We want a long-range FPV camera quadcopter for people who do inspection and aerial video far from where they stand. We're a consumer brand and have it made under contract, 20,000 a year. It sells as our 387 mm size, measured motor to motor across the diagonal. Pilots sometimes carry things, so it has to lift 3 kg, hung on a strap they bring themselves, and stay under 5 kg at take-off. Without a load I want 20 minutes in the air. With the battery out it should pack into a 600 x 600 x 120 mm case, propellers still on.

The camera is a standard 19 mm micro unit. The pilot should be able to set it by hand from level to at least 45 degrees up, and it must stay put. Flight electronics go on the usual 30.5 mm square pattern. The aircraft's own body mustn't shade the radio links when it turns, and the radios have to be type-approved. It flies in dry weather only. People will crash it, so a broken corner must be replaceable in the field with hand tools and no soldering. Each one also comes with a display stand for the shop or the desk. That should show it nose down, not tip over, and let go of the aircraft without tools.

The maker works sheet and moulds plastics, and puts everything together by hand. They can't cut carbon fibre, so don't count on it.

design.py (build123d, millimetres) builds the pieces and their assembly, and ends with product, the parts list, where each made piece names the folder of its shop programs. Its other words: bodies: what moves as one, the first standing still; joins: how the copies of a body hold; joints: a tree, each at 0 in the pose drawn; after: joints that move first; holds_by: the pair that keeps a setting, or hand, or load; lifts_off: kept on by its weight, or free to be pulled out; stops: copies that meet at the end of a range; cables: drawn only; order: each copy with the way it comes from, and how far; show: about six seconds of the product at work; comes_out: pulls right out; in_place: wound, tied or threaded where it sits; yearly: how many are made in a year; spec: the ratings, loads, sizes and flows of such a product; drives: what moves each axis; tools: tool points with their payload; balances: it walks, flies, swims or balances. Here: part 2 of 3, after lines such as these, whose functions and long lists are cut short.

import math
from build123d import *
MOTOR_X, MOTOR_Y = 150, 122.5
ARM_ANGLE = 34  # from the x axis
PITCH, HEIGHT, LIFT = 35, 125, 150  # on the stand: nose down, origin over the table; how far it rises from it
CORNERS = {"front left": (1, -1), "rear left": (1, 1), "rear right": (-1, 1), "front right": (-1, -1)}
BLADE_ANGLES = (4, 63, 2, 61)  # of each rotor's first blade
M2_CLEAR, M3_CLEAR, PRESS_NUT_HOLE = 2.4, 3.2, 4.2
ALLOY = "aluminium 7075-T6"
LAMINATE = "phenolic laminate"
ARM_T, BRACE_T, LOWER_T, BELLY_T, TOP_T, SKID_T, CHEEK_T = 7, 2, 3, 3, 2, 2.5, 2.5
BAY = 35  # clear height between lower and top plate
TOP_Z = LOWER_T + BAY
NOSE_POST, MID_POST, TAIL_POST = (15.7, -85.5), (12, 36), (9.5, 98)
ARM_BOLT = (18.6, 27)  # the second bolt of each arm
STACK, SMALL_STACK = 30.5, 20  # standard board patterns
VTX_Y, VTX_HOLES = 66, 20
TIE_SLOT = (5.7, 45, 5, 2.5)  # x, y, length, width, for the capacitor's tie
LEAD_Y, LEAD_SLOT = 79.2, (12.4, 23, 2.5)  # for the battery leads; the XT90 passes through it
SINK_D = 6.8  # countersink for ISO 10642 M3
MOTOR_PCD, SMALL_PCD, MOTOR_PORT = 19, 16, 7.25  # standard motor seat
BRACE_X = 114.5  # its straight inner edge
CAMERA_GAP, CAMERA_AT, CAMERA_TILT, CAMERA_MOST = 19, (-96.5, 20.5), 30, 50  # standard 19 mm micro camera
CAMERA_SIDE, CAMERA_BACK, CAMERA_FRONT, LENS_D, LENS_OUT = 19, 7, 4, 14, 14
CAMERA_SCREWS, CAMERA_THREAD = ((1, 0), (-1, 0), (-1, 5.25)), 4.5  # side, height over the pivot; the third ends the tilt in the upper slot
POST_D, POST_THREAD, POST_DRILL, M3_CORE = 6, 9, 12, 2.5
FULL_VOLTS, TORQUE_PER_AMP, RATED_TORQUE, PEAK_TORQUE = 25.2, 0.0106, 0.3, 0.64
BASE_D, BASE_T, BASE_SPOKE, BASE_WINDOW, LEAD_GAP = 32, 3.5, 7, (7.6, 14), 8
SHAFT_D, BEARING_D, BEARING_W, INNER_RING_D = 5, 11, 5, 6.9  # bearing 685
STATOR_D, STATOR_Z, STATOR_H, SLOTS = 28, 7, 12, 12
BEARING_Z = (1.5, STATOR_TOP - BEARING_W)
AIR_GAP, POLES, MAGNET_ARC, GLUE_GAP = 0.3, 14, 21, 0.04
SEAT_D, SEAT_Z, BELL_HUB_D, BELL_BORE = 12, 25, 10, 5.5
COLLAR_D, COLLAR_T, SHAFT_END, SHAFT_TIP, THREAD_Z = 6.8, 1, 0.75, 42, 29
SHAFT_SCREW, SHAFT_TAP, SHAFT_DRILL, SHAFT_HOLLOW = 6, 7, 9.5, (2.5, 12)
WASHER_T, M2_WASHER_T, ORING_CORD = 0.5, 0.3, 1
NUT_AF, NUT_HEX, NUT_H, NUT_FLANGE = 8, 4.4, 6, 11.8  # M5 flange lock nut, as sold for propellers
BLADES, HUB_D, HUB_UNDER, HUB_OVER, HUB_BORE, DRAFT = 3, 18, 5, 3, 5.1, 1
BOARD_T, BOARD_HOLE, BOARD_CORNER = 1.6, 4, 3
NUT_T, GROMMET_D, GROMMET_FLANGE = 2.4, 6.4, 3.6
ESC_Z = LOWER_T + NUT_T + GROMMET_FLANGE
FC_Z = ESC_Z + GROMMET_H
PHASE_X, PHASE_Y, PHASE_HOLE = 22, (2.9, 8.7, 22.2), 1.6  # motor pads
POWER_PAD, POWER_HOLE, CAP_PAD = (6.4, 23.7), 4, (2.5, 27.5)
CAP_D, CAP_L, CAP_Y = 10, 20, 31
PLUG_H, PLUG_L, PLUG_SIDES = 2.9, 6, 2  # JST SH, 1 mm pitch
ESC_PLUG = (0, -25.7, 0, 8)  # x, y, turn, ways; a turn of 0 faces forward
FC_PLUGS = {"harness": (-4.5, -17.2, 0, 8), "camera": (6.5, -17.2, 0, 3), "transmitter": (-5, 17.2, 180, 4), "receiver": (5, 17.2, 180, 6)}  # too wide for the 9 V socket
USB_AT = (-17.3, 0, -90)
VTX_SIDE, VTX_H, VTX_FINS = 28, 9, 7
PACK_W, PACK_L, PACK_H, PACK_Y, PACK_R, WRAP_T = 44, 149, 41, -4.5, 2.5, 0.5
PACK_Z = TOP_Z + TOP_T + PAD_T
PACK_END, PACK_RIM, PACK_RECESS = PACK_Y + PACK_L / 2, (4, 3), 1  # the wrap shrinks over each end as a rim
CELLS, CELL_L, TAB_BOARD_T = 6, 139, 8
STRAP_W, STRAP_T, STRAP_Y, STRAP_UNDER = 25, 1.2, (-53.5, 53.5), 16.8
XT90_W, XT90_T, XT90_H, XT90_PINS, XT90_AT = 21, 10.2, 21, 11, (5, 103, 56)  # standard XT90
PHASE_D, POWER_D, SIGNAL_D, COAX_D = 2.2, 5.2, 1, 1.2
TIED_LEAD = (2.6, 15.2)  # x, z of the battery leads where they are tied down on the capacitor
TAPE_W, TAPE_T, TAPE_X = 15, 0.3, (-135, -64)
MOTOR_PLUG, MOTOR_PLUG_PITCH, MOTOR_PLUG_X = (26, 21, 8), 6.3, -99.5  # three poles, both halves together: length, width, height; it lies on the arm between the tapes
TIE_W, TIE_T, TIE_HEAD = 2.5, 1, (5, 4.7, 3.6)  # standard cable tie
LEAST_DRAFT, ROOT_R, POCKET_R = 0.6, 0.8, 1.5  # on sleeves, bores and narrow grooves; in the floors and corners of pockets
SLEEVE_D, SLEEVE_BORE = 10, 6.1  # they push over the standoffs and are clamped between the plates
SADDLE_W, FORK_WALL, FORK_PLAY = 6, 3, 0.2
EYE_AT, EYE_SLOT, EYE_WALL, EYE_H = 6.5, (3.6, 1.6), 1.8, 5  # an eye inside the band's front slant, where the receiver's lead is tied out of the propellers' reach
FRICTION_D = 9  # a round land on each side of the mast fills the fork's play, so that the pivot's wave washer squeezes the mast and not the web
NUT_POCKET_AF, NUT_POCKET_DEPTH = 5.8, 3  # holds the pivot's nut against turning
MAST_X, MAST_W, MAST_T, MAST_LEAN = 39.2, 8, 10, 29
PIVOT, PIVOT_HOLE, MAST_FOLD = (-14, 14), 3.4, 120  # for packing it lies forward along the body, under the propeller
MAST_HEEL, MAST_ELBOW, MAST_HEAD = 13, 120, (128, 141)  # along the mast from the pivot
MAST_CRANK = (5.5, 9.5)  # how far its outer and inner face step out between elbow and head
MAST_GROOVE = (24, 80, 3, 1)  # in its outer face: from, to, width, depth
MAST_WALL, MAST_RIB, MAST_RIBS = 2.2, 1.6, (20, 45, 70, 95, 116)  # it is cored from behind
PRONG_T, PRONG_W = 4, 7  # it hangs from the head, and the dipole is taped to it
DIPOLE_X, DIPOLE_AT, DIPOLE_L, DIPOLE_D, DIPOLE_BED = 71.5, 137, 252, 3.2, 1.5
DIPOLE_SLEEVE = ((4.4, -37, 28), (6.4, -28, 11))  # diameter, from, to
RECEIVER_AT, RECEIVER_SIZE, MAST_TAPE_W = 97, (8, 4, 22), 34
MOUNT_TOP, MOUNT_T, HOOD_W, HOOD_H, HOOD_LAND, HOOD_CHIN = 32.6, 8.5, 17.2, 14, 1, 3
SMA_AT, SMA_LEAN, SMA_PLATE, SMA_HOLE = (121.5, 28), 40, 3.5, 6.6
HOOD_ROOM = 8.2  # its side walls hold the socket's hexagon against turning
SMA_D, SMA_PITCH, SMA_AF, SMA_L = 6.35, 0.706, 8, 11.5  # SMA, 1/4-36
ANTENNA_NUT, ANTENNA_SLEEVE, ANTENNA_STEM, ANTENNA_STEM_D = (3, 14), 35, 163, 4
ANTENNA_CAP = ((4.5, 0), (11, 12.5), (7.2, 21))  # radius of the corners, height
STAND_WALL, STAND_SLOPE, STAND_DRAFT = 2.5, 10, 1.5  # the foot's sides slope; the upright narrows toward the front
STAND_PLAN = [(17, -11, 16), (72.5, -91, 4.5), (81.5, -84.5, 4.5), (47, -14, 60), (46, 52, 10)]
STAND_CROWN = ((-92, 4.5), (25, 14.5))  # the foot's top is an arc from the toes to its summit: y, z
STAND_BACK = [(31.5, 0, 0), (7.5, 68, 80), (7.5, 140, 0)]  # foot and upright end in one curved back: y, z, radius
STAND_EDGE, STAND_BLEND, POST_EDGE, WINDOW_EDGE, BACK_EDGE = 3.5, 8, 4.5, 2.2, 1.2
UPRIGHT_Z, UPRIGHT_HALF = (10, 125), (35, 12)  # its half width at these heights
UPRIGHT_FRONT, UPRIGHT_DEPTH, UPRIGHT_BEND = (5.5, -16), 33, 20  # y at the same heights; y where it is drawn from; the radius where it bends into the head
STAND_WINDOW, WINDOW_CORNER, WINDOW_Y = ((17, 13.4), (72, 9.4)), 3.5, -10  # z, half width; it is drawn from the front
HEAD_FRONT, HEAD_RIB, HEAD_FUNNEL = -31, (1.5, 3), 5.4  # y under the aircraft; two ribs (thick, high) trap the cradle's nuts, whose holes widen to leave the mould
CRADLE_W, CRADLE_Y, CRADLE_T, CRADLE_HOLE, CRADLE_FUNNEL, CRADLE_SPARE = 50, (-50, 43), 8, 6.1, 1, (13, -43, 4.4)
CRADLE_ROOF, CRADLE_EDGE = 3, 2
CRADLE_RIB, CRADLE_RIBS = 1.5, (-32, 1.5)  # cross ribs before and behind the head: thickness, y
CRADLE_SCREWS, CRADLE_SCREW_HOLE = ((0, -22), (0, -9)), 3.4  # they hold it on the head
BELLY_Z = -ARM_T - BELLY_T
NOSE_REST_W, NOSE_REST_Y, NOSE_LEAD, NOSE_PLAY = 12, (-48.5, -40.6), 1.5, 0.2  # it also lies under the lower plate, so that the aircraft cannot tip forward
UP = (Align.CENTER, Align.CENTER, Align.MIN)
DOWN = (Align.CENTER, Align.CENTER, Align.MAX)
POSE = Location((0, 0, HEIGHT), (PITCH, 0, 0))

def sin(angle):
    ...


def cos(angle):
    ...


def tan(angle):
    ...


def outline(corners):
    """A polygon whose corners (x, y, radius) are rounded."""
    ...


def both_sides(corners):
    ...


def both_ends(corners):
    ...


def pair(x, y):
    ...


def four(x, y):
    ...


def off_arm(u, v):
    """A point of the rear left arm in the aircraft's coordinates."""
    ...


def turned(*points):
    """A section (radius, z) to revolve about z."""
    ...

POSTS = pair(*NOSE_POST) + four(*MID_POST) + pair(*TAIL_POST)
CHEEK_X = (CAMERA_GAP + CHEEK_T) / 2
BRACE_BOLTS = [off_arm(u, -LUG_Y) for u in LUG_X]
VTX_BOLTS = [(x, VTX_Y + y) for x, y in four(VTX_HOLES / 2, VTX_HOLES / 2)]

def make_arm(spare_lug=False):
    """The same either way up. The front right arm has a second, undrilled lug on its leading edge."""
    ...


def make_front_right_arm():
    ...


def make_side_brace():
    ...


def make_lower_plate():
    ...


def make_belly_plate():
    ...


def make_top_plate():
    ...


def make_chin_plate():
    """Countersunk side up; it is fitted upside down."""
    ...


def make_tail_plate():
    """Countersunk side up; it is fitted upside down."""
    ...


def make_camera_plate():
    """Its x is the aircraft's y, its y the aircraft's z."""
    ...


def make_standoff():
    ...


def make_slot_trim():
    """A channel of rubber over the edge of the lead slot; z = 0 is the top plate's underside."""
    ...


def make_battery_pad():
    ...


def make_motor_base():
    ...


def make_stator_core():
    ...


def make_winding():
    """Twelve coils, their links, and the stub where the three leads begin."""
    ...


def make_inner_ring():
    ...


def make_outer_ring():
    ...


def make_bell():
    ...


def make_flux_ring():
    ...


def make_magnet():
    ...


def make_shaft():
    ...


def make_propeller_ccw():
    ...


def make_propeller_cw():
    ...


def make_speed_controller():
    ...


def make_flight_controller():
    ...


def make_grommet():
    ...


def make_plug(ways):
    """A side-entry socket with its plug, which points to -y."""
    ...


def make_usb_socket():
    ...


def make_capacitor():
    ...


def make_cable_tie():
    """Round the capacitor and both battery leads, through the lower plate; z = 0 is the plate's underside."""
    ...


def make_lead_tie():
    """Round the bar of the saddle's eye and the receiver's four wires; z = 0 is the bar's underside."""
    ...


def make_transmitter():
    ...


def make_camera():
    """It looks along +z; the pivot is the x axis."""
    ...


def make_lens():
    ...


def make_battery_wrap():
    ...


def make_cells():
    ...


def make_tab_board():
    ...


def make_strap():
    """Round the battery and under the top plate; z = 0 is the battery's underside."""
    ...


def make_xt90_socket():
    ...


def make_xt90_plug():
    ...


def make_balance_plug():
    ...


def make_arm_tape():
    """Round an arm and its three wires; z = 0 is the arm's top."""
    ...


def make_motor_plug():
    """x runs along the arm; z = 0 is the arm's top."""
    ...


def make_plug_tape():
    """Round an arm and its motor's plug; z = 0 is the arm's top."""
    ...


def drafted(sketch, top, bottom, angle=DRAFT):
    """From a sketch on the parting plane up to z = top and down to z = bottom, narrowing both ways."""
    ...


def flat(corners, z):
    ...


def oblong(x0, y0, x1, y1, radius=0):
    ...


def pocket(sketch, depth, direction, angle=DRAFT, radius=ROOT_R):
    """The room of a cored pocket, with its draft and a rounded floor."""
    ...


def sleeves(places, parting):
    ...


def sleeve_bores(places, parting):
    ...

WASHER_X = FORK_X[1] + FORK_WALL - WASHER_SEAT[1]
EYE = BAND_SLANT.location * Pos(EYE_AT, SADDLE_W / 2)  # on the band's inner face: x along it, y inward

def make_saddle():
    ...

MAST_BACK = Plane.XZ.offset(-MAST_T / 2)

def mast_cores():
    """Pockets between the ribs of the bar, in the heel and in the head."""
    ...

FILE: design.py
def make_mast():
    """z runs up the mast from its pivot, the x axis."""
    x, w, (low, high), seat = MAST_X, MAST_W, MAST_HEAD, DIPOLE_X - DIPOLE_BED
    start, end, width, depth = MAST_GROOVE
    edge = [(x, -MAST_HEEL, 3), (x + w, -MAST_HEEL, 3), (x + w, MAST_ELBOW - 2, 2), (x + w + MAST_CRANK[0], low, 2), (seat, low, 0), (seat, high, 0), (x + MAST_CRANK[1], high, 1), (x, MAST_ELBOW, 1)]
    with BuildPart() as mast:
        extrude(MAST_BACK * outline(edge), MAST_T, dir=(0, -1, 0), taper=DRAFT)
        extrude(Plane.XZ.offset(-PRONG_W / 2) * outline(oblong(seat - PRONG_T, low - TAPE_W - 2, seat - 0.1, low + 1)), PRONG_W, dir=(0, -1, 0), taper=DRAFT)
        add(mast_cores(), mode=Mode.SUBTRACT)
        with BuildSketch(Plane.YZ.offset(x + w)):
            with Locations((0, (start + end) / 2)):
                SlotOverall(end - start, width, rotation=90)
        extrude(amount=-depth, mode=Mode.SUBTRACT)
        for face, direction in ((x - FORK_PLAY, 1), (x + w + FORK_PLAY, -1)):
            with BuildSketch(Plane.YZ.offset(face)):
                Circle(FRICTION_D / 2)
            extrude(amount=direction * MAST_WALL / 2)
        with Locations(Plane.YZ.offset(x + w / 2)):
            Hole(PIVOT_HOLE / 2)
        with Locations((DIPOLE_X, 0)):
            Hole(DIPOLE_SLEEVE[1][0] / 2 + 0.05)
    return mast.part


def make_dipole():
    with BuildPart() as wire:
        Cylinder(DIPOLE_D / 2, DIPOLE_L)
        fillet(wire.edges().filter_by(GeomType.CIRCLE), 1)
    return wire.part


def make_dipole_sleeve():
    with BuildPart() as sleeve:
        for d, start, end in DIPOLE_SLEEVE:
            with Locations((0, 0, start)):
                Cylinder(d / 2, end - start, align=UP)
        Hole(DIPOLE_D / 2)
    return sleeve.part


def make_dipole_tape():
    """Round the dipole's sleeve and the mast's prong."""
    with BuildSketch() as bundle:
        Circle(DIPOLE_SLEEVE[1][0] / 2)
        with Locations((-DIPOLE_BED - PRONG_T / 2, 0)):
            Rectangle(PRONG_T, PRONG_W)
        add(outline(both_ends([(-DIPOLE_BED, PRONG_W / 2, 0), (0, DIPOLE_SLEEVE[1][0] / 2, 0)])))
    with BuildPart() as tape:
        with BuildSketch():
            offset(bundle.sketch, TAPE_T)
            add(bundle.sketch, mode=Mode.SUBTRACT)
        extrude(amount=TAPE_W / 2, both=True)
    return tape.part


def make_receiver():
    with BuildPart() as sleeve:
        Box(*RECEIVER_SIZE)
        fillet(sleeve.edges().filter_by(Axis.Z), 1)
    return sleeve.part


def make_mast_tape():
    """Round the mast and the receiver behind it."""
    with BuildPart() as tape:
        with BuildSketch():
            RectangleRounded(MAST_W + 2 * TAPE_T, MAST_T + RECEIVER_SIZE[1] + 2 * TAPE_T, TAPE_T)
            Rectangle(MAST_W, MAST_T + RECEIVER_SIZE[1], mode=Mode.SUBTRACT)
        extrude(amount=MAST_TAPE_W / 2, both=True)
    return tape.part


SMA = Location((0, *SMA_AT), (-SMA_LEAN, 0, 0))


MOUNT_BOTTOM = MOUNT_TOP - MOUNT_T



def on_hood(z, under=0):
    """The point (y, z) of the hood's sloping end, or of a face so far under it."""
    return SMA_AT[0] + (SMA_AT[1] - z) / tan(SMA_LEAN) - under / sin(SMA_LEAN), z


def hood_room():
    """Open below and toward the front."""
    ceiling, bottom = MOUNT_TOP - SMA_PLATE, MOUNT_TOP - HOOD_H
    with BuildPart() as room:
        with BuildSketch(Plane.YZ):
            Polygon((TAIL_POST[1] - SLEEVE_D, bottom), on_hood(bottom, SMA_PLATE), on_hood(ceiling, SMA_PLATE), (TAIL_POST[1] - SLEEVE_D, ceiling), align=None)
        extrude(amount=HOOD_W, both=True)
        with BuildSketch(Plane.XZ):
            half = HOOD_ROOM / 2
            add(outline(both_sides([(half + (ceiling - bottom) * tan(DRAFT), bottom, 0), (half, ceiling, 0)])))
        extrude(amount=-2 * SMA_AT[0], mode=Mode.INTERSECT)
    return room.part



def make_tail_mount():
    posts, y, bottom, nose = pair(*TAIL_POST), TAIL_POST[1], MOUNT_TOP - HOOD_H, on_hood(MOUNT_BOTTOM + HOOD_LAND)

    with BuildPart() as mount:
        with BuildSketch(Plane.YZ):  # a hood whose sloping end carries the antenna socket
            Polygon((y, bottom), (nose[0] - HOOD_CHIN, bottom), (nose[0], MOUNT_BOTTOM), nose, on_hood(MOUNT_TOP), (y, MOUNT_TOP), align=None)
        extrude(amount=HOOD_W, both=True)
        add(drafted(flat(oblong(-HOOD_W / 2, y, HOOD_W / 2, nose[0] + 1), MOUNT_BOTTOM), TOP_Z, 0), mode=Mode.INTERSECT)
        add(sleeves(posts, MOUNT_BOTTOM))
        add(hood_room(), mode=Mode.SUBTRACT)
        with Locations(SMA):
            Cylinder(SMA_HOLE / 2, SMA_PLATE, align=DOWN, mode=Mode.SUBTRACT)
        add(sleeve_bores(posts, MOUNT_BOTTOM), mode=Mode.SUBTRACT)
    return mount.part


def hexagon(across_flats, z=0):
    with BuildSketch(Plane.XY.offset(z)) as sketch:
        RegularPolygon(across_flats / 2, 6, major_radius=False)
    return sketch.sketch


def make_sma_socket():
    """z = 0 is the outer face of the wall that it passes through."""
    with BuildPart() as socket:
        extrude(Rot(0, 0, 30) * hexagon(SMA_AF, -SMA_PLATE), -2)
        with Locations((0, 0, -SMA_PLATE)):
            Cylinder(SMA_D / 2, SMA_L, align=UP)
            Cylinder(1.8, 7, align=DOWN)
    return socket.part


def make_sma_nut():
    with BuildPart() as nut:
        extrude(hexagon(SMA_AF), 2)
        Hole(SMA_D / 2)
    return nut.part


def make_antenna_plug():
    start, end = ANTENNA_NUT
    with BuildPart() as plug:
        extrude(hexagon(SMA_AF, start), 7)
        with Locations((0, 0, start)):
            Cylinder(3.4, end - start, align=UP)
            Cylinder(SMA_D / 2, SMA_L - SMA_PLATE - start, align=UP, mode=Mode.SUBTRACT)
    return plug.part


def make_antenna_stem():
    r, start = ANTENNA_STEM_D / 2, ANTENNA_NUT[1]
    with BuildPart() as stem:
        revolve(turned((0, start), (3.1, start), (3.1, start + 12), (2.6, start + 14), (2.6, ANTENNA_SLEEVE), (r, ANTENNA_SLEEVE), (r, ANTENNA_STEM), (0, ANTENNA_STEM)), Axis.Z)
    return stem.part


def make_antenna_cap():
    """Three squares, the middle one turned by 45 degrees, joined by triangular facets."""
    rings = [[Vector(r * cos(90 * k + 45 * level), r * sin(90 * k + 45 * level), ANTENNA_STEM + z) for k in range(5)] for level, (r, z) in enumerate(ANTENNA_CAP)]
    facets = [rings[0][:4], rings[2][:4]]
    for low, high in zip(rings, rings[1:]):
        for k in range(4):
            facets += [[low[k], low[k + 1], high[k]], [low[k + 1], high[k + 1], high[k]]]
    with BuildPart() as cap:
        add(Solid(Shell([Face(Wire.make_polygon(points)) for points in facets])).fix())
    return cap.part


# Display stand

CRADLE_UNDER = POSE * Pos(0, 0, BELLY_Z - CRADLE_T)
STAND_HEAD = POSE * Pos(0, 0, BELLY_Z - CRADLE_ROOF)  # the face that carries the cradle's roof


def at_height(values, z):
    """A size of the upright, which changes evenly from its first to its second height."""
    return values[0] + (values[1] - values[0]) * (z - UPRIGHT_Z[0]) / (UPRIGHT_Z[1] - UPRIGHT_Z[0])


def foot_body(wall=0):
    """The V of the foot; with a wall, the room under it."""
    (toe, low), (summit, high) = STAND_CROWN
    radius = ((summit - toe) ** 2 + (high - low) ** 2) / (2 * (high - low))
    with BuildPart() as foot:
        with BuildSketch():
            add(outline(both_sides(STAND_PLAN)))
            if wall:
                offset(amount=-wall)
        extrude(amount=high + 1, taper=STAND_SLOPE)
        with Locations((0, summit, high - radius)):
            Cylinder(radius - wall, 3 * STAND_PLAN[2][0], rotation=(0, 90, 0), mode=Mode.INTERSECT)
        fillet(foot.faces().sort_by(Axis.Z)[-1].edges(), STAND_EDGE - 0.9 * wall)
    return foot.part


def upright_side(wall=0):
    """Seen from the side: it leans a little, and its head bends forward, square to the cradle. With a wall, the room behind its front and under its top."""
    head = lambda y, z: Vector(tuple((STAND_HEAD * Pos(0, y, z)).position)[1:])
    front = Axis((UPRIGHT_FRONT[0] + wall, UPRIGHT_Z[0], 0), (UPRIGHT_FRONT[1] - UPRIGHT_FRONT[0], UPRIGHT_Z[1] - UPRIGHT_Z[0], 0))
    rear, corner = Axis((UPRIGHT_DEPTH, UPRIGHT_Z[0], 0), (0, 1, 0)), head(HEAD_FRONT + wall, -wall)
    bend, top = front.intersect(Axis(corner, head(0, 1) - head(0, 0))), rear.intersect(Axis(corner, head(1, 0) - head(0, 0)))
    with BuildPart() as side:
        corners = [(front.position, 0), (rear.position, 0), (top, 0), (corner, 0), (bend, UPRIGHT_BEND + wall)]
        extrude(Plane.YZ * outline([(point.X, point.Y, radius) for point, radius in corners]), 2 * UPRIGHT_HALF[0], both=True)
    return side.part


def behind_stand(wall=0):
    """All that lies behind the back, or behind the inner face of its wall."""
    (_, bottom, _), _, (_, top, _) = STAND_BACK
    with BuildPart() as part:
        extrude(Plane.YZ * outline([(y - wall, z, r) for y, z, r in STAND_BACK] + [(3 * UPRIGHT_DEPTH, z, 0) for z in (top, bottom)]), 2 * UPRIGHT_HALF[0], both=True)
    return part.part


def from_behind(corners):
    """An outline (x, z, radius) behind the upright, drawn forward with draft."""
    with BuildPart() as part:
        extrude(Plane.XZ.offset(-UPRIGHT_DEPTH) * outline(both_sides(corners)), UPRIGHT_DEPTH - HEAD_FRONT, dir=(0, -1, 0), taper=STAND_DRAFT)
    return part.part


def stand_window():
    with BuildPart() as window:
        extrude(Plane.XZ.offset(-WINDOW_Y) * outline(both_sides([(half, z, WINDOW_CORNER) for z, half in STAND_WINDOW])), UPRIGHT_DEPTH - WINDOW_Y, dir=(0, 1, 0), taper=STAND_DRAFT)
    return window.part


def upright_room():
    """The channels in both posts and the pocket in the head, open behind."""
    (sill, wide), (lintel, narrow), top, wall = *STAND_WINDOW, UPRIGHT_Z[1], STAND_WALL
    thick, high = HEAD_RIB
    rim = wall - (UPRIGHT_DEPTH - WINDOW_Y) * tan(STAND_DRAFT)
    edge = [(narrow + rim, lintel + rim, WINDOW_CORNER + wall), (wide + rim, sill, WINDOW_CORNER), (at_height(UPRIGHT_HALF, sill) - wall, sill, WINDOW_CORNER), (UPRIGHT_HALF[1] - wall, top, wall)]
    with BuildPart() as room:
        add(from_behind(edge))
        add(upright_side(wall), mode=Mode.INTERSECT)
        floors = [face for face in room.faces() if face.normal_at().Y < -0.7]
        fillet([edge for face in floors for edge in face.edges() if sum(edge in floor.edges() for floor in floors) == 1], wall / 2)
        with Locations(*[STAND_HEAD * Pos(x, 0) for x, _ in pair((NUT_POCKET_AF + thick) / 2, 0)]):
            Box(thick, -2 * HEAD_FRONT, wall + high, align=DOWN, mode=Mode.SUBTRACT)
    return room.part


def foot_room():
    """It rises under the upright, to a wall's thickness below the sill."""
    sill, wall, summit = STAND_WINDOW[0][0], STAND_WALL, STAND_CROWN[1][1]
    base = oblong(-UPRIGHT_HALF[0] - 2 * wall, UPRIGHT_FRONT[0] - 3 * wall, UPRIGHT_HALF[0] + 2 * wall, UPRIGHT_DEPTH + 2 * wall, STAND_BLEND)
    with BuildPart() as room:
        add(foot_body(wall))
        add(pocket(flat(base, summit - 2 * wall), sill + wall - summit, (0, 0, 1), 40, wall / 2))
        add(behind_stand(wall), mode=Mode.SUBTRACT)
    return room.part


def head_holes():
    """Each widens toward the rear on its way up."""
    with BuildPart() as hole:
        with BuildSketch(Plane.XY.offset(-STAND_WALL)):
            Circle(CRADLE_SCREW_HOLE / 2)
        with BuildSketch(Plane.XY.shift_origin((0, (HEAD_FUNNEL - CRADLE_SCREW_HOLE) / 2))):
            Circle(HEAD_FUNNEL / 2)
        loft()
    return [STAND_HEAD * Pos(*place) * hole.part for place in CRADLE_SCREWS]


def make_stand_foot():
    with BuildPart() as upright:
        add(from_behind([(half, z, 0) for half, z in zip(UPRIGHT_HALF, UPRIGHT_Z)]))
        add(upright_side(), mode=Mode.INTERSECT)
        fillet([edge for edge in upright.edges() if abs((edge % 0.5).Z) > 0.7], POST_EDGE)
    with BuildPart() as foot:
        add(foot_body())
        add(upright.part)
        fillet(foot.faces().filter_by(GeomType.CYLINDER).sort_by(SortBy.AREA)[-1].inner_wires()[0].edges(), STAND_BLEND)
        add(behind_stand(), mode=Mode.SUBTRACT)
        fillet([edge for edge in foot.edges(Select.NEW) if abs((edge % 0.5).X) < 0.999], BACK_EDGE)
        add(stand_window(), mode=Mode.SUBTRACT)
        fillet([edge for edge in foot.edges(Select.NEW) if edge.bounding_box().max.Y < UPRIGHT_FRONT[0]], WINDOW_EDGE)
        add([upright_room(), foot_room(), *head_holes()], mode=Mode.SUBTRACT)
    return foot.part


def cradle_body(wall=0):
    """The tray and its nose rest; with a wall, the room under them."""
    half, thin, (front, rear), (nose, stop) = CRADLE_W / 2 - wall, 0.8 * wall, CRADLE_Y, NOSE_REST_Y
    with BuildPart() as body:
        add(pocket(outline(oblong(-half, front + wall, half, rear - wall, 5 - wall)), CRADLE_T - CRADLE_ROOF * bool(wall), (0, 0, 1), STAND_DRAFT, ROOT_R if wall else CRADLE_EDGE))
        rest = outline(oblong(thin - NOSE_REST_W / 2, nose + thin, NOSE_REST_W / 2 - thin, stop - thin, 2 - thin / 5))
        add(pocket(rest, CRADLE_T - BELLY_Z - NOSE_PLAY - thin, (0, 0, 1), DRAFT, NOSE_LEAD - thin / 4))
        for y in CRADLE_RIBS if wall else ():
            rib = flat(oblong(-CRADLE_W, y - CRADLE_RIB / 2, CRADLE_W, y + CRADLE_RIB / 2), CRADLE_T - CRADLE_ROOF)
            extrude(rib, CRADLE_T - CRADLE_ROOF - 1, dir=(0, 0, -1), taper=DRAFT, mode=Mode.SUBTRACT)
    return body.part


def make_stand_cradle():
    """The heads of the eight arm bolts drop into its holes."""
    with BuildPart() as cradle:
        add(cradle_body())
        add(cradle_body(STAND_WALL), mode=Mode.SUBTRACT)
        with Locations(*[(*place, CRADLE_T) for place in four(*MID_POST) + four(*ARM_BOLT)]):
            CounterSinkHole(CRADLE_HOLE / 2, CRADLE_HOLE / 2 + CRADLE_FUNNEL, CRADLE_ROOF, 90)
        with Locations(*[(*place, CRADLE_T) for place in pair(*CRADLE_SPARE[:2])]):
            Hole(CRADLE_SPARE[2] / 2, CRADLE_ROOF)
        with Locations(*[(*place, CRADLE_T) for place in CRADLE_SCREWS]):
            CounterSinkHole(CRADLE_SCREW_HOLE / 2, SINK_D / 2, CRADLE_ROOF, 90)
    return cradle.part


# Standard parts

def make_cap_screw(d, length):  # ISO 4762
    head, key = {2: (3.8, 1.5), 3: (5.5, 2.5)}[d]
    with BuildPart() as screw:
        Cylinder(d / 2, length, align=DOWN)
        Cylinder(head / 2, d, align=UP)
        chamfer(screw.edges().group_by(Axis.Z)[-1] + screw.edges().group_by(Axis.Z)[0], d / 10)
        extrude(hexagon(key, d), -0.55 * d, mode=Mode.SUBTRACT)
    return screw.part


def make_button_screw(length):  # ISO 7380 M3
    with BuildPart() as screw:
        with BuildSketch(Plane.XZ):
            with BuildLine():
                Polyline((1.2, 1.65), (0, 1.65), (0, -length), (1.15, -length), (1.5, 0.35 - length), (1.5, 0), (2.85, 0), (2.85, 0.25))
                RadiusArc((2.85, 0.25), (1.2, 1.65), -3.2)
            make_face()
        revolve(axis=Axis.Z)
        extrude(hexagon(2, 1.65), -1.1, mode=Mode.SUBTRACT)
    return screw.part


def make_sunk_screw(length, head):  # ISO 10642 M3
    with BuildPart() as screw:
        revolve(turned((0, 0), (head / 2, 0), (1.5, 1.5 - head / 2), (1.5, 0.3 - length), (1.2, -length), (0, -length)), Axis.Z)
        extrude(hexagon(2), -1.1, mode=Mode.SUBTRACT)
    return screw.part


def make_nut(collar=0):  # ISO 4032 M3; with a collar, ISO 10511 M3
    with BuildPart() as nut:
        extrude(hexagon(5.5), NUT_T)
        if collar:
            with Locations((0, 0, NUT_T)):
                Cone(2.6, 2.2, collar, align=UP)
        Hole(1.5)
    return nut.part


def make_press_nut():  # self-clinching nut M3, hardened, set after anodising
    with BuildPart() as nut:
        Cylinder(3.15, 1.5, align=UP)
        Cylinder(PRESS_NUT_HOLE / 2, 0.9, align=DOWN)
        Hole(1.5)
    return nut.part


def make_propeller_nut():
    with BuildPart() as nut:
        extrude(hexagon(NUT_AF), NUT_HEX)
        revolve(turned((0, 0), (NUT_FLANGE / 2, 0), (NUT_FLANGE / 2, 0.9), (3.8, 1.8), (3.8, NUT_H - 0.6), (3.2, NUT_H), (0, NUT_H)), Axis.Z)
        Hole(SHAFT_D / 2)
    return nut.part


def make_washer(d, thickness=WASHER_T):  # ISO 7089; DIN 137, pressed flat
    with BuildPart() as washer:
        Cylinder(d + 0.5, thickness, align=UP)
        Hole(d / 2 + 0.1)
    return washer.part


def make_o_ring():
    with BuildPart() as ring:
        Torus((SHAFT_D + ORING_CORD) / 2, ORING_CORD / 2)
    return ring.part


# Places, in the aircraft's frame

FLIP = Rot(0, 180, 0)
ARMS = [Location((sx * MOTOR_X, sy * MOTOR_Y, 0), (0, 0, math.degrees(math.atan2(sy * sin(ARM_ANGLE), sx * cos(ARM_ANGLE))))) for sx, sy in CORNERS.values()]
ROTORS = [Location((sx * MOTOR_X, sy * MOTOR_Y, 0), (0, 0, angle)) for (sx, sy), angle in zip(CORNERS.values(), BLADE_ANGLES)]
HANDS = [sx * sy for sx, sy in CORNERS.values()]  # 1: anticlockwise
LUG_BOLTS = [(sx * x, sy * y) for sx, sy in CORNERS.values() for x, y in BRACE_BOLTS]
STACK_BOLTS = four(STACK / 2, STACK / 2)
CAMERA = Location((0, *CAMERA_AT), (90 - CAMERA_TILT, 0, 0))
CAMERA_SEATS = [CAMERA * Location((side * (CAMERA_GAP / 2 + CHEEK_T), y, 0), (0, side * 90, 0)) for side, y in CAMERA_SCREWS]
MAST = Location((0, *PIVOT), (-MAST_LEAN, 0, 0))
MAST_SEAT = Location((WASHER_X, *PIVOT), (0, 90, 0))
RECEIVER = MAST * Pos(MAST_X + MAST_W / 2, (MAST_T + RECEIVER_SIZE[1]) / 2, RECEIVER_AT)
BALANCE = Location((-11, 84, 62), (-105, 0, 0))


def on_board(z, x, y, turn, ways=0):
    return Location((x, y, z + BOARD_T), (0, 0, turn))


def put(piece, *places):
    return [POSE * place * piece for place in places]


def level(points, z, turn=Location()):
    return [Pos(x, y, z) * turn for x, y in points]


if __name__ == "__main__":
    m3x10, m3x12, sunk_screw, lock_nut, press_nut = make_button_screw(10), make_button_screw(12), make_sunk_screw(12, 6.72), make_nut(1.6), make_press_nut()
    bearings = lambda places: [place * Pos(0, 0, z) for place in places for z in BEARING_Z]
    lifted = lambda places, z, turn=Location(): [place * Pos(0, 0, z) * turn for place in places]
    arms = [place * Pos(0, 0, -ARM_T / 2) * Rot(0 if hand > 0 else 180, 0, 0) for place, hand in zip(ARMS, HANDS)]
    assembly = Compound(children=[
        Location() * make_stand_foot(),  # Stand foot-1
        CRADLE_UNDER * make_stand_cradle(),  # Stand cradle-1
        *put(sunk_screw, *level(CRADLE_SCREWS, BELLY_Z - 0.04)),  # Cradle screw
        *put(lock_nut, *level(CRADLE_SCREWS, BELLY_Z - CRADLE_ROOF - STAND_WALL, FLIP * Rot(0, 0, 30))),  # Cradle nut
        *put(make_lower_plate(), Pos()),  # Lower plate
        *put(make_arm(), *arms[:3]),  # Arm
        *put(make_front_right_arm(), arms[3]),  # Front right arm
        *put(make_belly_plate(), Pos(0, 0, BELLY_Z)),  # Belly plate
        *put(make_side_brace(), *[Rot(0, 0, turn) * Pos(BRACE_X, 0, -ARM_T - BRACE_T) for turn in (0, 180)]),  # Side brace
        *put(make_chin_plate(), FLIP),  # Chin plate
        *put(make_tail_plate(), FLIP),  # Tail plate
        *put(make_standoff(), *level(POSTS, LOWER_T)),  # Standoff
        *put(make_camera_plate(), *[Plane.YZ.offset(side * CHEEK_X - CHEEK_T / 2).location for side in (1, -1)]),  # Camera plate
        *put(make_top_plate(), Pos(0, 0, TOP_Z)),  # Top plate
        *put(make_slot_trim(), Pos(0, LEAD_Y, TOP_Z)),  # Slot trim
        *put(press_nut, *level(four(*ARM_BOLT), LOWER_T), *level(LUG_BOLTS, 0)),  # Press nut
        *put(make_cap_screw(3, 20), *level(four(*MID_POST), BELLY_Z, FLIP)),  # Standoff bolt
        *put(make_cap_screw(3, 16), *level(four(*ARM_BOLT), BELLY_Z, FLIP)),  # Arm bolt
        *put(m3x12, *level(LUG_BOLTS, -ARM_T - BRACE_T, FLIP)),  # Brace screw
        *put(sunk_screw, *level(pair(*NOSE_POST) + pair(*TAIL_POST), 0.04 - SKID_T, FLIP)),  # Skid screw
        *put(make_button_screw(8), *level(POSTS, TOP_Z + TOP_T)),  # Top screw
        *put(make_motor_base(), *ARMS),  # Motor base
        *put(make_stator_core(), *ARMS),  # Stator core
        *put(make_winding(), *ARMS),  # Winding
        *put(make_outer_ring(), *bearings(ARMS)),  # Bearing outer ring
        *put(make_inner_ring(), *bearings(ROTORS)),  # Bearing inner ring
        *put(make_shaft(), *ROTORS),  # Motor shaft
        *put(make_bell(), *ROTORS),  # Bell
        *put(make_flux_ring(), *ROTORS),  # Flux ring
        *put(make_magnet(), *[place * Rot(0, 0, 360 * k / POLES) for place in ROTORS for k in range(POLES)]),  # Magnet
        *put(make_o_ring(), *lifted(ROTORS, (SHAFT_END + BEARING_Z[0]) / 2)),  # Shaft O-ring
        *put(make_washer(3), *lifted(ROTORS, SHAFT_END - WASHER_T)),  # Shaft washer
        *put(make_button_screw(SHAFT_SCREW), *lifted(ROTORS, SHAFT_END - WASHER_T, FLIP)),  # Shaft screw
        *put(m3x10, *[place * Rot(0, 0, 45 + 90 * k) * Pos(MOTOR_PCD / 2, 0, -ARM_T) * FLIP for place in ARMS for k in range(4)]),  # Motor screw
        *put(make_propeller_cw(), *lifted(ROTORS[0::2], SEAT_Z + HUB_UNDER)),  # Propeller CW
        *put(make_propeller_ccw(), *lifted(ROTORS[1::2], SEAT_Z + HUB_UNDER)),  # Propeller CCW
        *put(make_propeller_nut(), *lifted(ROTORS, SEAT_Z + HUB_UNDER + HUB_OVER)),  # Propeller nut
        *put(make_arm_tape(), *[place * Pos(x, 0, 0) for place in ARMS for x in TAPE_X]),  # Arm tape
        *put(make_motor_plug(), *[place * Pos(MOTOR_PLUG_X, 0, 0) for place in ARMS]),  # Motor plug
        *put(make_plug_tape(), *[place * Pos(MOTOR_PLUG_X, 0, 0) for place in ARMS]),  # Plug tape
        *put(make_button_screw(30), *level(STACK_BOLTS, 0, FLIP)),  # Stack screw
        *put(make_nut(), *level(STACK_BOLTS, LOWER_T)),  # Stack nut
        *put(make_grommet(), *level(STACK_BOLTS, ESC_Z - GROMMET_FLANGE), *level(STACK_BOLTS, FC_Z - GROMMET_FLANGE)),  # Grommet
        *put(make_speed_controller(), Pos(0, 0, ESC_Z)),  # Speed controller
        *put(make_flight_controller(), Pos(0, 0, FC_Z)),  # Flight controller
        *put(lock_nut, *level(STACK_BOLTS, FC_Z + BOARD_T + GROMMET_FLANGE), Plane.YZ.offset(MAST_X - FORK_PLAY - SADDLE_W + NUT_POCKET_DEPTH).location * Pos(*PIVOT) * FLIP),  # Lock nut
        *put(make_plug(8), on_board(ESC_Z, *ESC_PLUG), on_board(FC_Z, *FC_PLUGS["harness"])),  # Harness plug
        *put(make_plug(3), on_board(FC_Z, *FC_PLUGS["camera"])),  # Camera plug
        *put(make_plug(4), on_board(FC_Z, *FC_PLUGS["transmitter"])),  # Radio plug
        *put(make_plug(6), on_board(FC_Z, *FC_PLUGS["receiver"])),  # Receiver plug
        *put(make_usb_socket(), on_board(FC_Z, *USB_AT)),  # USB socket
        *put(make_capacitor(), Location((0, CAP_Y, LOWER_T + CAP_D / 2), (-90, 0, 0))),  # Capacitor
        *put(make_cable_tie(), Pos(0, TIE_SLOT[1], 0)),  # Cable tie
        *put(make_transmitter(), Pos(0, VTX_Y, LOWER_T)),  # Video transmitter
        *put(make_cap_screw(2, 6), *level(VTX_BOLTS, 0, FLIP)),  # Transmitter screw
        *put(make_camera(), CAMERA),  # Camera
        *put(make_lens(), CAMERA),  # Camera lens
        *put(make_washer(2, M2_WASHER_T), *CAMERA_SEATS),  # Camera plain washer
        *put(make_washer(2), *lifted(CAMERA_SEATS, M2_WASHER_T)),  # Camera washer
        *put(make_cap_screw(2, 6), *lifted(CAMERA_SEATS, M2_WASHER_T + WASHER_T)),  # Camera screw
        *put(make_saddle(), Pos()),  # Mast saddle
        *put(make_mast(), MAST),  # Antenna mast
        *put(make_washer(3), MAST_SEAT),  # Mast washer
        *put(make_washer(3), MAST_SEAT * Pos(0, 0, WASHER_T)),  # Mast spring washer
        *put(make_button_screw(20), MAST_SEAT * Pos(0, 0, 2 * WASHER_T)),  # Mast screw

        *put(make_lead_tie(), EYE * Location((0, EYE_SLOT[1] + (EYE_WALL + SIGNAL_D) / 2, 0), (0, 0, 90))),  # Lead tie
        *put(make_dipole(), MAST * Pos(DIPOLE_X, 0, DIPOLE_AT)),  # Dipole
        *put(make_dipole_sleeve(), MAST * Pos(DIPOLE_X, 0, DIPOLE_AT)),  # Dipole sleeve
        *put(make_dipole_tape(), MAST * Pos(DIPOLE_X, 0, MAST_HEAD[0] - TAPE_W / 2 - 1)),  # Dipole tape
        *put(make_receiver(), RECEIVER),  # Receiver
        *put(make_mast_tape(), RECEIVER * Pos(0, -MAST_T / 2, 0)),  # Mast tape
        *put(make_tail_mount(), Pos()),  # Tail mount
        *put(make_sma_socket(), SMA),  # SMA socket
        *put(make_sma_nut(), SMA),  # SMA nut
        *put(make_antenna_plug(), SMA),  # Antenna plug
        *put(make_antenna_stem(), SMA),  # Antenna stem
        *put(make_antenna_cap(), SMA * Rot(0, 0, -10)),  # Antenna cap
        *put(make_battery_pad(), Pos(0, 0, TOP_Z + TOP_T)),  # Battery pad
        *put(make_battery_wrap(), Pos(0, PACK_Y, PACK_Z)),  # Battery wrap
        *put(make_cells(), Pos(0, PACK_END - WRAP_T - TAB_BOARD_T - CELL_L / 2, PACK_Z + WRAP_T)),  # Battery cells
        *put(make_tab_board(), Pos(0, PACK_END - WRAP_T - TAB_BOARD_T / 2, PACK_Z + WRAP_T)),  # Battery tab board
        *put(make_strap(), *[Pos(0, y, PACK_Z) for y in STRAP_Y]),  # Battery strap
        *put(make_xt90_socket(), Pos(*XT90_AT)),  # XT90 socket
        *put(make_xt90_plug(), Pos(*XT90_AT)),  # XT90 plug
        *put(make_balance_plug(), BALANCE),  # Balance plug
    ])


def at(x, y, z):
    """A point of the aircraft in the table's frame."""
    return [x, y * cos(PITCH) - z * sin(PITCH), HEIGHT + y * sin(PITCH) + z * cos(PITCH)]


def way(x, y, z):
    return [x, y * cos(PITCH) - z * sin(PITCH), y * sin(PITCH) + z * cos(PITCH)]


def spot(place, x=0, y=0, z=0):
    return tuple((place * Pos(x, y, z)).position)


def cable(d, finish, *points):
    """Through points (x, y, z) of the airframe, or (x, y, z, body); it runs smoothly from each to the next."""
    spots, through = [Vector(p[:3]) for p in points], []
    runs = [(b - a).normalized() for a, b in zip(spots, spots[1:])]
    for p, before, after in zip(points, runs[:1] + runs, runs + runs[-1:]):
        through.append([p[3] if len(p) > 3 else "airframe", at(*p[:3]), way(*(before + after).normalized())])
    return {"d": d, "finish": finish, "through": through}


def phase_wires(sx, sy, k):
    """From the motor to its plug, and on to the speed controller. There the first wire meets its pad end on; the others pass outside it and turn in."""
    lane, pad, top, out = (1 - k) * PHASE_D, PHASE_Y[2 - k], ESC_Z + BOARD_T + PHASE_D / 2, PHASE_X + 2.4 + k * PHASE_D
    pin, half, edge = (1 - k) * MOTOR_PLUG_PITCH, MOTOR_PLUG[0] / 2, TAPE_W / 2
    laid = lambda *places: [(*off_arm(u, lane), PHASE_D / 2 + 0.1) for u in places]
    plugged = lambda *places: [(*off_arm(MOTOR_PLUG_X + u, pin), MOTOR_PLUG[2] / 2) for u in places]
    rise = [(out - 0.6, 35, 3.6), (out, 22, 9), (out - 0.8, pad + 7, top)] if k else [(out + 0.8, 39, 4.6), (PHASE_X + 0.6, 32.5, top - 1.4), (PHASE_X, 27.5, top + 0.3)]
    runs = (laid(-12.1, -30, TAPE_X[1] - edge + 2, TAPE_X[1] - edge) + plugged(half + 2, half),
            plugged(-half, -half - 2) + laid(TAPE_X[0] + edge, TAPE_X[0] + edge - 2, TAPE_X[0] - 3, TAPE_X[0] - edge) + rise + [(PHASE_X, pad, top)])
    return [cable(PHASE_D, "black rubber", *[(sx * x, sy * y, z) for x, y, z in run]) for run in runs]


def plug_lead(z, x, y, turn, ways, pin, out=0):
    """Where the wire of that pin leaves its plug, or so much further out."""
    return spot(on_board(z, x, y, turn), pin - (ways - 1) / 2, -PLUG_L / 2 - 0.85 - out, PLUG_H / 2)


def harness_wire(pin, colour):
    a, b = plug_lead(ESC_Z, *ESC_PLUG, pin), plug_lead(FC_Z, *FC_PLUGS["harness"], pin)
    r = (b[2] - a[2]) / 2
    bend = [(a[0] + (b[0] - a[0]) * angle / 360, a[1] - 0.5 - r * sin(angle), a[2] + r - r * cos(angle)) for angle in range(0, 181, 45)]
    return cable(SIGNAL_D, colour, a, *bend, (b[0], b[1] - 1, b[2]), b)


def camera_wire(pin, colour):
    plug, x = FC_PLUGS["camera"], pin - 1
    return cable(SIGNAL_D, colour, plug_lead(FC_Z, *plug, pin), plug_lead(FC_Z, *plug, pin, 3), (x + 3, -38, 22), (x, -56, 27), (x, -74, 17),
                 (*spot(CAMERA, x, 0, -CAMERA_BACK - 4), "camera"), (*spot(CAMERA, x, 0, -CAMERA_BACK), "camera"))


def transmitter_wire(pin, colour):
    plug, x = FC_PLUGS["transmitter"], -8 - pin
    return cable(SIGNAL_D, colour, plug_lead(FC_Z, *plug, pin), plug_lead(FC_Z, *plug, pin, 3), (-3.5 - pin, 34, 24), (x, 45, 17), (x, 48, 9), (x, VTX_Y - VTX_SIDE / 2, 7))


def on_mast(x, y, z):
    return (*spot(MAST, x, y, z), "mast")


def receiver_wire(pin, colour):
    """Four side by side, tied to the saddle's eye just forward of the mast's hinge, about as far from the folded mast as from the raised one."""
    plug, lane = FC_PLUGS["receiver"], (1.5 - pin) * SIGNAL_D
    x, behind = MAST_X + MAST_W / 2 + lane, (MAST_T + RECEIVER_SIZE[1]) / 2
    lead = plug_lead(FC_Z, *plug, pin, 1)
    bay = [(lead[0] + 1.5, 25.5, 22 - lane / 2), (13, 28, 26 - lane), (23, 19, 26 - lane), (28, -2, 22 - lane), (28.5, -15, 19 - lane)]
    out, z, r = EYE_SLOT[1] + EYE_WALL + SIGNAL_D / 2, EYE_H / 2 - lane, 5 + lane
    tied = [spot(EYE, TIE_W, out, z), *[spot(EYE, -TIE_W / 2 - r * sin(angle), out, z + r - r * cos(angle)) for angle in (0, 45, 90)]]
    loop = [spot(EYE, 1.5 - TIE_W / 2 - r, out - 1, 15), (31 - lane / 2, -26.5 - lane, 41 + lane / 2)]
    return cable(SIGNAL_D, colour, plug_lead(FC_Z, *plug, pin), lead, *bay, *tied, *loop,
                 on_mast(MAST_X - 2.5 + lane / 2, -lane, 52), on_mast(MAST_X - 1.5 + lane, behind, 65), on_mast(x, behind, 78), on_mast(x, behind, RECEIVER_AT - RECEIVER_SIZE[2] / 2))


def copies(name, count=1, first=1):
    return [f"{name}-{k}" for k in range(first, first + count)]


def rotor(k):
    return [f"{name}-{k + 1}" for name in (*BELL_PIECES, "Propeller nut")] + copies("Bearing inner ring", 2, 2 * k + 1) + copies("Magnet", POLES, POLES * k + 1) + [PROPELLERS[k]]


def step(names, direction, travel):
    return {"put": names, "from": way(*direction), "travel": travel}


def thread(male, d, pitch, start, end):
    return {"male": male, "d": d, "pitch": pitch, "from": list(start), "to": list(end)}


def made(folder, material, finish, **more):
    return {"folder": folder, "material": material, "finish": finish, **more}


def bought(name, material, finish, grams, **more):
    return {"bought": name, "material": material, "finish": finish, "grams": grams, **more}


ABOVE, BELOW, LEFT, RIGHT = (0, 0, 1), (0, 0, -1), (1, 0, 0), (-1, 0, 0)
SMA_WAY = (0, sin(SMA_LEAN), cos(SMA_LEAN))
STATOR_PIECES = ("Motor base", "Stator core", "Winding")
BELL_PIECES = ("Motor shaft", "Bell", "Flux ring", "Shaft O-ring", "Shaft washer", "Shaft screw")
PROPELLERS = ("Propeller CW-1", "Propeller CCW-1", "Propeller CW-2", "Propeller CCW-2")
ROTOR_NAMES = [f"{corner} rotor" for corner in CORNERS]
CHARCOAL, BLACK, GREEN, RED = "#1c1d1f plastic", "#141414 plastic", "#34452f plastic", "#d8362e plastic"
MOTOR = "brushless outrunner motor 2812, 900 KV, shaft 5, balanced, 25.2 V, 60 A peak"
BATTERY = "lithium polymer battery pack 6S, 22.2 V, 4500 mAh, 60C, with balance lead and 250 A fuse at its positive lead"
CAMERA_UNIT, ANTENNA = "micro FPV camera 19 mm with M2 brass inserts, 5 V 0.6 W", "video antenna with SMA plug, 185 mm"
DIPOLE, XT90, SMA_LEAD = "half-wave dipole antenna with coaxial lead", "XT90 connector pair, 90 A", "SMA bulkhead socket with nut and coaxial pigtail"
MAST_COPIES = ["Antenna mast-1", "Dipole-1", "Dipole sleeve-1", "Dipole tape-1", "Receiver-1", "Mast tape-1"]
ARM_COPIES = copies("Arm", 3) + ["Front right arm-1"]
CAMERA_COPIES = ["Camera-1", "Camera lens-1"]
AIRFRAME = {"Lower plate": 1, "Arm": 3, "Front right arm": 1, "Belly plate": 1, "Side brace": 2, "Chin plate": 1, "Tail plate": 1, "Standoff": 8, "Camera plate": 2, "Top plate": 1, "Slot trim": 1, "Press nut": 12, "Standoff bolt": 4,
            "Arm bolt": 4, "Brace screw": 8, "Skid screw": 4, "Top screw": 8, "Motor base": 4, "Stator core": 4, "Winding": 4, "Bearing outer ring": 8, "Motor screw": 16, "Motor plug": 4, "Arm tape": 8, "Plug tape": 4,
            "Stack screw": 4, "Stack nut": 4, "Grommet": 8, "Speed controller": 1, "Flight controller": 1, "Lock nut": 5, "Harness plug": 2, "Camera plug": 1, "Radio plug": 1, "Receiver plug": 1, "USB socket": 1,
            "Capacitor": 1, "Cable tie": 1, "Video transmitter": 1, "Transmitter screw": 4, "Mast saddle": 1, "Mast washer": 1, "Mast spring washer": 1, "Mast screw": 1, "Lead tie": 1, "Tail mount": 1, "SMA socket": 1, "SMA nut": 1, "Antenna plug": 1,
            "Antenna stem": 1, "Antenna cap": 1, "Battery pad": 1, "Battery wrap": 1, "Battery cells": 1, "Battery tab board": 1, "Battery strap": 2, "XT90 socket": 1, "XT90 plug": 1, "Balance plug": 1}


def every(name):
    return copies(name, AIRFRAME[name])


def motor(k):
    """One motor as it is bought."""
    names = {"Bearing outer ring": 2, "Bearing inner ring": 2, "Magnet": POLES} | dict.fromkeys(STATOR_PIECES + BELL_PIECES, 1)
    return [copy for name, count in names.items() for copy in copies(name, count, count * k + 1)]


def power_wire(side, colour):
    pin, pad, z = XT90_AT[0] + side * XT90_PINS / 2, ESC_Z + BOARD_T + POWER_D / 2, XT90_AT[2]
    tied = [(side * TIED_LEAD[0], TIE_SLOT[1] + y, TIED_LEAD[1]) for y in (2, -2, -9)]
    return cable(POWER_D, colour, (pin, XT90_AT[1], z), (pin - 0.2, XT90_AT[1] - 0.6, z - 2), (side * 3.6 + 2, 95.5, 47), (side * 2.7, LEAD_Y + 3, TOP_Z + 2), (side * 2.7, 71, 27), (side * 2.8, 58, 17), *tied,
                 (side * 5.2, 29, pad + 0.9), (side * POWER_PAD[0], POWER_PAD[1], pad))


def pack_lead(side, colour, *loop):
    """Up from the pack's tabs, over, and down into the plug."""
    pin, y = XT90_AT[0] + side * XT90_PINS / 2, PACK_END + POWER_D / 2 - WRAP_T
    return cable(POWER_D, colour, (loop[0][0], y, 72), (loop[0][0], y + 0.6, 82), *loop, (pin, XT90_AT[1], XT90_TOP + 6), (pin, XT90_AT[1], XT90_TOP))


XT90_TOP = XT90_AT[2] + 1.5 * XT90_H

product = {
    "name": "Long-range FPV quadcopter, 387 mm",
    "yearly": 20000,
    "balances": True,
    "pieces": {
        "Arm": made("arm", ALLOY, "black anodised"),
        "Front right arm": made("front_right_arm", ALLOY, "black anodised"),
        "Side brace": made("side_brace", LAMINATE, "#3a3d3c plastic"),
        "Lower plate": made("lower_plate", ALLOY, "black anodised"),
        "Belly plate": made("belly_plate", ALLOY, "black anodised"),
        "Top plate": made("top_plate", ALLOY, "black anodised"),
        "Chin plate": made("chin_plate", LAMINATE, CHARCOAL),
        "Tail plate": made("tail_plate", LAMINATE, CHARCOAL),
        "Camera plate": made("camera_plate", LAMINATE, CHARCOAL),
        "Battery pad": made("battery_pad", "rubber", "black rubber"),  # self-adhesive
        "Speed controller": made("speed_controller", "FR4", "#14203a plastic"),
        "Flight controller": made("flight_controller", "FR4", "#14203a plastic"),
        "Mast saddle": made("mast_saddle", "PA6-GF30", GREEN),
        "Antenna mast": made("antenna_mast", "PA6-GF30", GREEN),
        "Tail mount": made("tail_mount", "TPU", BLACK),
        "Stand foot": made("stand_foot", "ABS", "white plastic"),
        "Stand cradle": made("stand_cradle", "ABS", "white plastic"),
        "Motor base": bought(MOTOR, ALLOY, "black anodised", 6.5,
                             threads=[thread(False, 3, 0.5, (x, y, 0), (x, y, BASE_T)) for x, y in four(MOTOR_PCD / 2 * cos(45), MOTOR_PCD / 2 * sin(45))]),
        "Stator core": bought(MOTOR, "silicon steel", "#2f4a3a paint", 25),
        "Winding": bought(MOTOR, "copper", "#5c3018 paint", 15),
        "Bearing outer ring": bought(MOTOR, "bearing steel", "stainless steel", 1.2),
        "Bearing inner ring": bought(MOTOR, "bearing steel", "stainless steel", 0.7),
        "Motor shaft": bought(MOTOR, "stainless steel 420", "stainless steel", 5.6,
                              threads=[thread(True, SHAFT_D, 0.8, (0, 0, SHAFT_TIP), (0, 0, THREAD_Z)), thread(False, 3, 0.5, (0, 0, SHAFT_END), (0, 0, SHAFT_END + SHAFT_TAP))]),
        "Bell": bought(MOTOR, ALLOY, "aluminium", 4.6, inside="black anodised"),
        "Flux ring": bought(MOTOR, "mild steel S235", "blackened steel", 12.6),
        "Magnet": bought(MOTOR, "neodymium", "nickel", 0.84),
        "Shaft O-ring": bought(MOTOR, "rubber", "black rubber", 0.02),
        "Shaft washer": bought(MOTOR, "steel", "zinc steel", 0.12),
        "Shaft screw": bought(MOTOR, "steel", "zinc steel", 0.5, threads=[thread(True, 3, 0.5, (0, 0, 0), (0, 0, -SHAFT_SCREW))]),  # thread-locked by the motor's maker
        **{f"Propeller {hand}": bought(f"propeller 9 x 5 inch, three blades, 5 mm bore, {hand}", "PA6-GF30", "#202224 plastic", 14.3) for hand in ("CW", "CCW")},
        "Standoff": bought("round aluminium standoff M3 x 35, outside 6, tapped at both ends", "aluminium 6061-T6", "black anodised", 2.2,
                           threads=[thread(False, 3, 0.5, (0, 0, z), (0, 0, abs(z - POST_THREAD))) for z in (0, BAY)]),
        "Propeller nut": bought("serrated flange lock nut M5 with nylon insert, 6 high", "steel, class 8", "zinc steel", 2, threads=[thread(False, SHAFT_D, 0.8, (0, 0, 0), (0, 0, NUT_H))]),
        "Motor screw": {"bought": "ISO7380 M3x10", "finish": "blackened steel"},
        "Press nut": {"bought": "CLINCH M3"},
        "Standoff bolt": {"bought": "ISO4762 M3x20", "finish": "blackened steel"},
        "Arm bolt": {"bought": "ISO4762 M3x16", "finish": "blackened steel"},
        "Brace screw": {"bought": "ISO7380 M3x12", "finish": "blackened steel"},
        "Skid screw": {"bought": "ISO10642 M3x12", "finish": "blackened steel"},
        "Top screw": {"bought": "ISO7380 M3x8", "finish": "blackened steel"},
        "Stack screw": {"bought": "ISO7380 M3x30", "finish": "blackened steel"},
        "Stack nut": {"bought": "ISO4032 M3"},
        "Lock nut": {"bought": "ISO10511 M3"},
        "Transmitter screw": {"bought": "ISO4762 M2x6", "finish": "blackened steel"},
        "Camera screw": {"bought": "ISO4762 M2x6", "finish": "blackened steel"},
        "Camera plain washer": {"bought": "ISO7089 M2", "finish": "blackened steel"},
        "Camera washer": {"bought": "DIN137 M2", "finish": "blackened steel"},
        "Mast washer": {"bought": "ISO7089 M3"},
        "Mast spring washer": {"bought": "DIN137 M3", "finish": "zinc steel"},
        "Mast screw": {"bought": "ISO7380 M3x20", "finish": "zinc steel"},
        "Cradle screw": {"bought": "ISO10642 M3x12", "finish": "blackened steel"},
        "Cradle nut": {"bought": "ISO10511 M3"},
        "Grommet": bought("silicone damping grommet M3 for a 4 mm board hole", "silicone", "blue rubber", 0.2),
        "Harness plug": bought("JST SH socket with plug, 8 ways", "PA6", "white plastic", 0.3),
        "Camera plug": bought("JST SH socket with plug, 3 ways", "PA6", "white plastic", 0.15),
        "Radio plug": bought("JST SH socket with plug, 4 ways", "PA6", "white plastic", 0.2),
        "Receiver plug": bought("JST SH socket with plug, 6 ways", "PA6", "white plastic", 0.25),
        "USB socket": bought("USB type C socket", "stainless steel", "nickel", 0.8),
        "Capacitor": bought("low-ESR electrolytic capacitor 1000 uF 35 V, 10 x 20", "aluminium", BLACK, 3),
        **{name: bought("cable tie 2.5 x 100, nylon, 80 N", "pa66", BLACK, 0.3, flexible=True) for name in ("Cable tie", "Lead tie")},
        "Slot trim": bought("edge trim for 2 mm sheet, cut to length", "rubber", "black rubber", 0.3),
        "Motor plug": bought("three-pole motor plug pair, keyed, 30 A, 60 A peak", "PA6", "#d9a520 plastic", 8),
        "Arm tape": bought("cloth harness tape, 15 mm", "fabric", BLACK, 0.2, flexible=True),
        "Plug tape": bought("cloth harness tape, 15 mm", "fabric", BLACK, 0.4, flexible=True),
        "Dipole tape": bought("cloth harness tape, 15 mm", "fabric", BLACK, 0.2, flexible=True),
        "Mast tape": bought("cloth harness tape, 34 mm", "fabric", BLACK, 0.5, flexible=True),
        "Video transmitter": bought("video transmitter module, 9 V 3 W, type-approved", "aluminium", "black anodised", 14,
                                    threads=[thread(False, 2, 0.4, (x, y, 0), (x, y, 5)) for x, y in four(VTX_HOLES / 2, VTX_HOLES / 2)]),
        "Camera": bought(CAMERA_UNIT, "ABS", BLACK, 8, threads=[thread(False, 2, 0.4, (side * CAMERA_GAP / 2, y, 0), (side * (CAMERA_GAP / 2 - CAMERA_THREAD), y, 0)) for side, y in CAMERA_SCREWS]),
        "Camera lens": bought(CAMERA_UNIT, "glass", "#2a2f45 plastic", 1),
        "Receiver": bought("radio control receiver module in shrink sleeve, 5 V 0.5 W, type-approved", "FR4", BLACK, 2),
        "Dipole": bought(DIPOLE, "sleeved copper wire", "#e4e0d0 plastic", 5),
        "Dipole sleeve": bought(DIPOLE, "shrink tube", BLACK, 2),
        "SMA socket": bought(SMA_LEAD, "brass", "brass", 3, threads=[thread(True, SMA_D, SMA_PITCH, (0, 0, SMA_L - SMA_PLATE), (0, 0, -SMA_PLATE))]),
        "SMA nut": bought("SMA panel nut 1/4-36", "brass", "brass", 0.4, threads=[thread(False, SMA_D, SMA_PITCH, (0, 0, 0), (0, 0, 2))]),
        "Antenna plug": bought(ANTENNA, "brass", "nickel", 3, threads=[thread(False, SMA_D, SMA_PITCH, (0, 0, ANTENNA_NUT[0]), (0, 0, SMA_L - SMA_PLATE))]),
        "Antenna stem": bought(ANTENNA, "semi-rigid coaxial cable", BLACK, 7),
        "Antenna cap": bought(ANTENNA, "PC", BLACK, 3),
        "Battery wrap": bought(BATTERY, "PVC", "#0c0d10 plastic", 18),
        "Battery cells": bought(BATTERY, "six lithium polymer pouches", "aluminium", 612),
        "Battery tab board": bought(BATTERY, "FR4", BLACK, 20),
        "Balance plug": bought("JST XH balance plug, 7 ways", "PA6", "white plastic", 0.6),
        "Battery strap": bought("hook-and-loop battery strap 25 x 250", "fabric", "#3b3d40 fabric", 5, flexible=True),
        "XT90 socket": bought(XT90, "PA6", "#d9a520 plastic", 7),
        "XT90 plug": bought(XT90, "PA6", "#d9a520 plastic", 7),
    },
    "bodies": {
        "stand": ["Stand foot-1", "Stand cradle-1", *copies("Cradle screw", 2), *copies("Cradle nut", 2)],
        "airframe": [copy for name in AIRFRAME for copy in every(name)],
        **{name: rotor(k) for k, name in enumerate(ROTOR_NAMES)},
        "camera": CAMERA_COPIES + copies("Camera plain washer", 3) + copies("Camera washer", 3) + copies("Camera screw", 3),
        "mast": MAST_COPIES,
    },
    "joins": [
        *[[nut, "Lower plate-1", "press"] for nut in copies("Press nut", 4)],
        *[[f"Press nut-{5 + k}", ARM_COPIES[k // 2], "press"] for k in range(8)],
        *[[f"Arm tape-{1 + k}", ARM_COPIES[k // 2], "glue"] for k in range(8)],
        *[[f"Plug tape-{1 + k}", held, "glue"] for k in range(4) for held in (ARM_COPIES[k], f"Motor plug-{1 + k}")],
        *[[f"Motor screw-{1 + k}", f"Motor base-{1 + k // 4}", "glue"] for k in range(16)],  # thread lock
        ["Harness plug-1", "Speed controller-1", "solder"],
        *[[plug, "Flight controller-1", "solder"] for plug in ("Harness plug-2", "Camera plug-1", "Radio plug-1", "Receiver plug-1", "USB socket-1")],
        ["Cable tie-1", "Capacitor-1", "tie"], ["Cable tie-1", "Lower plate-1", "tie"], ["Lead tie-1", "Mast saddle-1", "tie"],
        ["Dipole sleeve-1", "Antenna mast-1", "glue"], ["Dipole tape-1", "Antenna mast-1", "glue"], ["Dipole tape-1", "Dipole sleeve-1", "glue"],
        ["Mast tape-1", "Antenna mast-1", "glue"], ["Mast tape-1", "Receiver-1", "glue"],
        ["Battery pad-1", "Top plate-1", "glue"],
        *[[strap, held, "tie"] for strap in every("Battery strap") for held in ("Battery wrap-1", "Top plate-1")],
    ],
    "joints": [
        {"name": "lift off", "type": "slide", "on": "stand", "moves": "airframe", "at": at(0, 0, BELLY_Z), "axis": way(*ABOVE), "range": [0, LIFT], "lifts_off": True, "comes_out": True},
        *[{"name": name, "type": "hinge", "on": "airframe", "moves": name, "at": at(*spot(place, z=STATOR_Z)), "axis": way(*ABOVE)} for name, place in zip(ROTOR_NAMES, ROTORS)],
        {"name": "camera tilt", "type": "hinge", "on": "airframe", "moves": "camera", "at": at(0, *CAMERA_AT), "axis": [-1, 0, 0], "range": [-CAMERA_TILT, CAMERA_MOST - CAMERA_TILT],
         "holds_by": ["Camera-1", "Camera plate-1"]},
        {"name": "mast fold", "type": "hinge", "on": "airframe", "moves": "mast", "at": at(MAST_X + MAST_W / 2, *PIVOT), "axis": [1, 0, 0], "range": [0, MAST_FOLD],
         "after": {"lift off": LIFT}, "holds_by": ["Antenna mast-1", "Mast saddle-1"]},  # it is packed off the stand
    ],
    "stops": [{"joint": "lift off", "at": 0, "between": ["Belly plate-1", "Stand cradle-1"]},
              *[{"joint": "camera tilt", "at": angle - CAMERA_TILT, "between": ["Camera screw-3", "Camera plate-2"]} for angle in (0, CAMERA_MOST)],
              *[{"joint": "mast fold", "at": angle, "between": ["Antenna mast-1", "Mast saddle-1"]} for angle in (0, MAST_FOLD)]],
    # The motor's ratings. 900 rpm/V is 0.0106 N m/A: 28 A gives the rated torque, 60 A the peak; 14,000 rpm and about 25 N under load
    "drives": [{"joint": name, "by": [f"Stator core-{k + 1}", f"Flux ring-{k + 1}"], "rated": RATED_TORQUE, "peak": PEAK_TORQUE, "speed": 84000} for k, name in enumerate(ROTOR_NAMES)],
    "tools": [{"on": "Belly plate-1", "at": at(0, 0, BELLY_Z), "payload_kg": 3}],
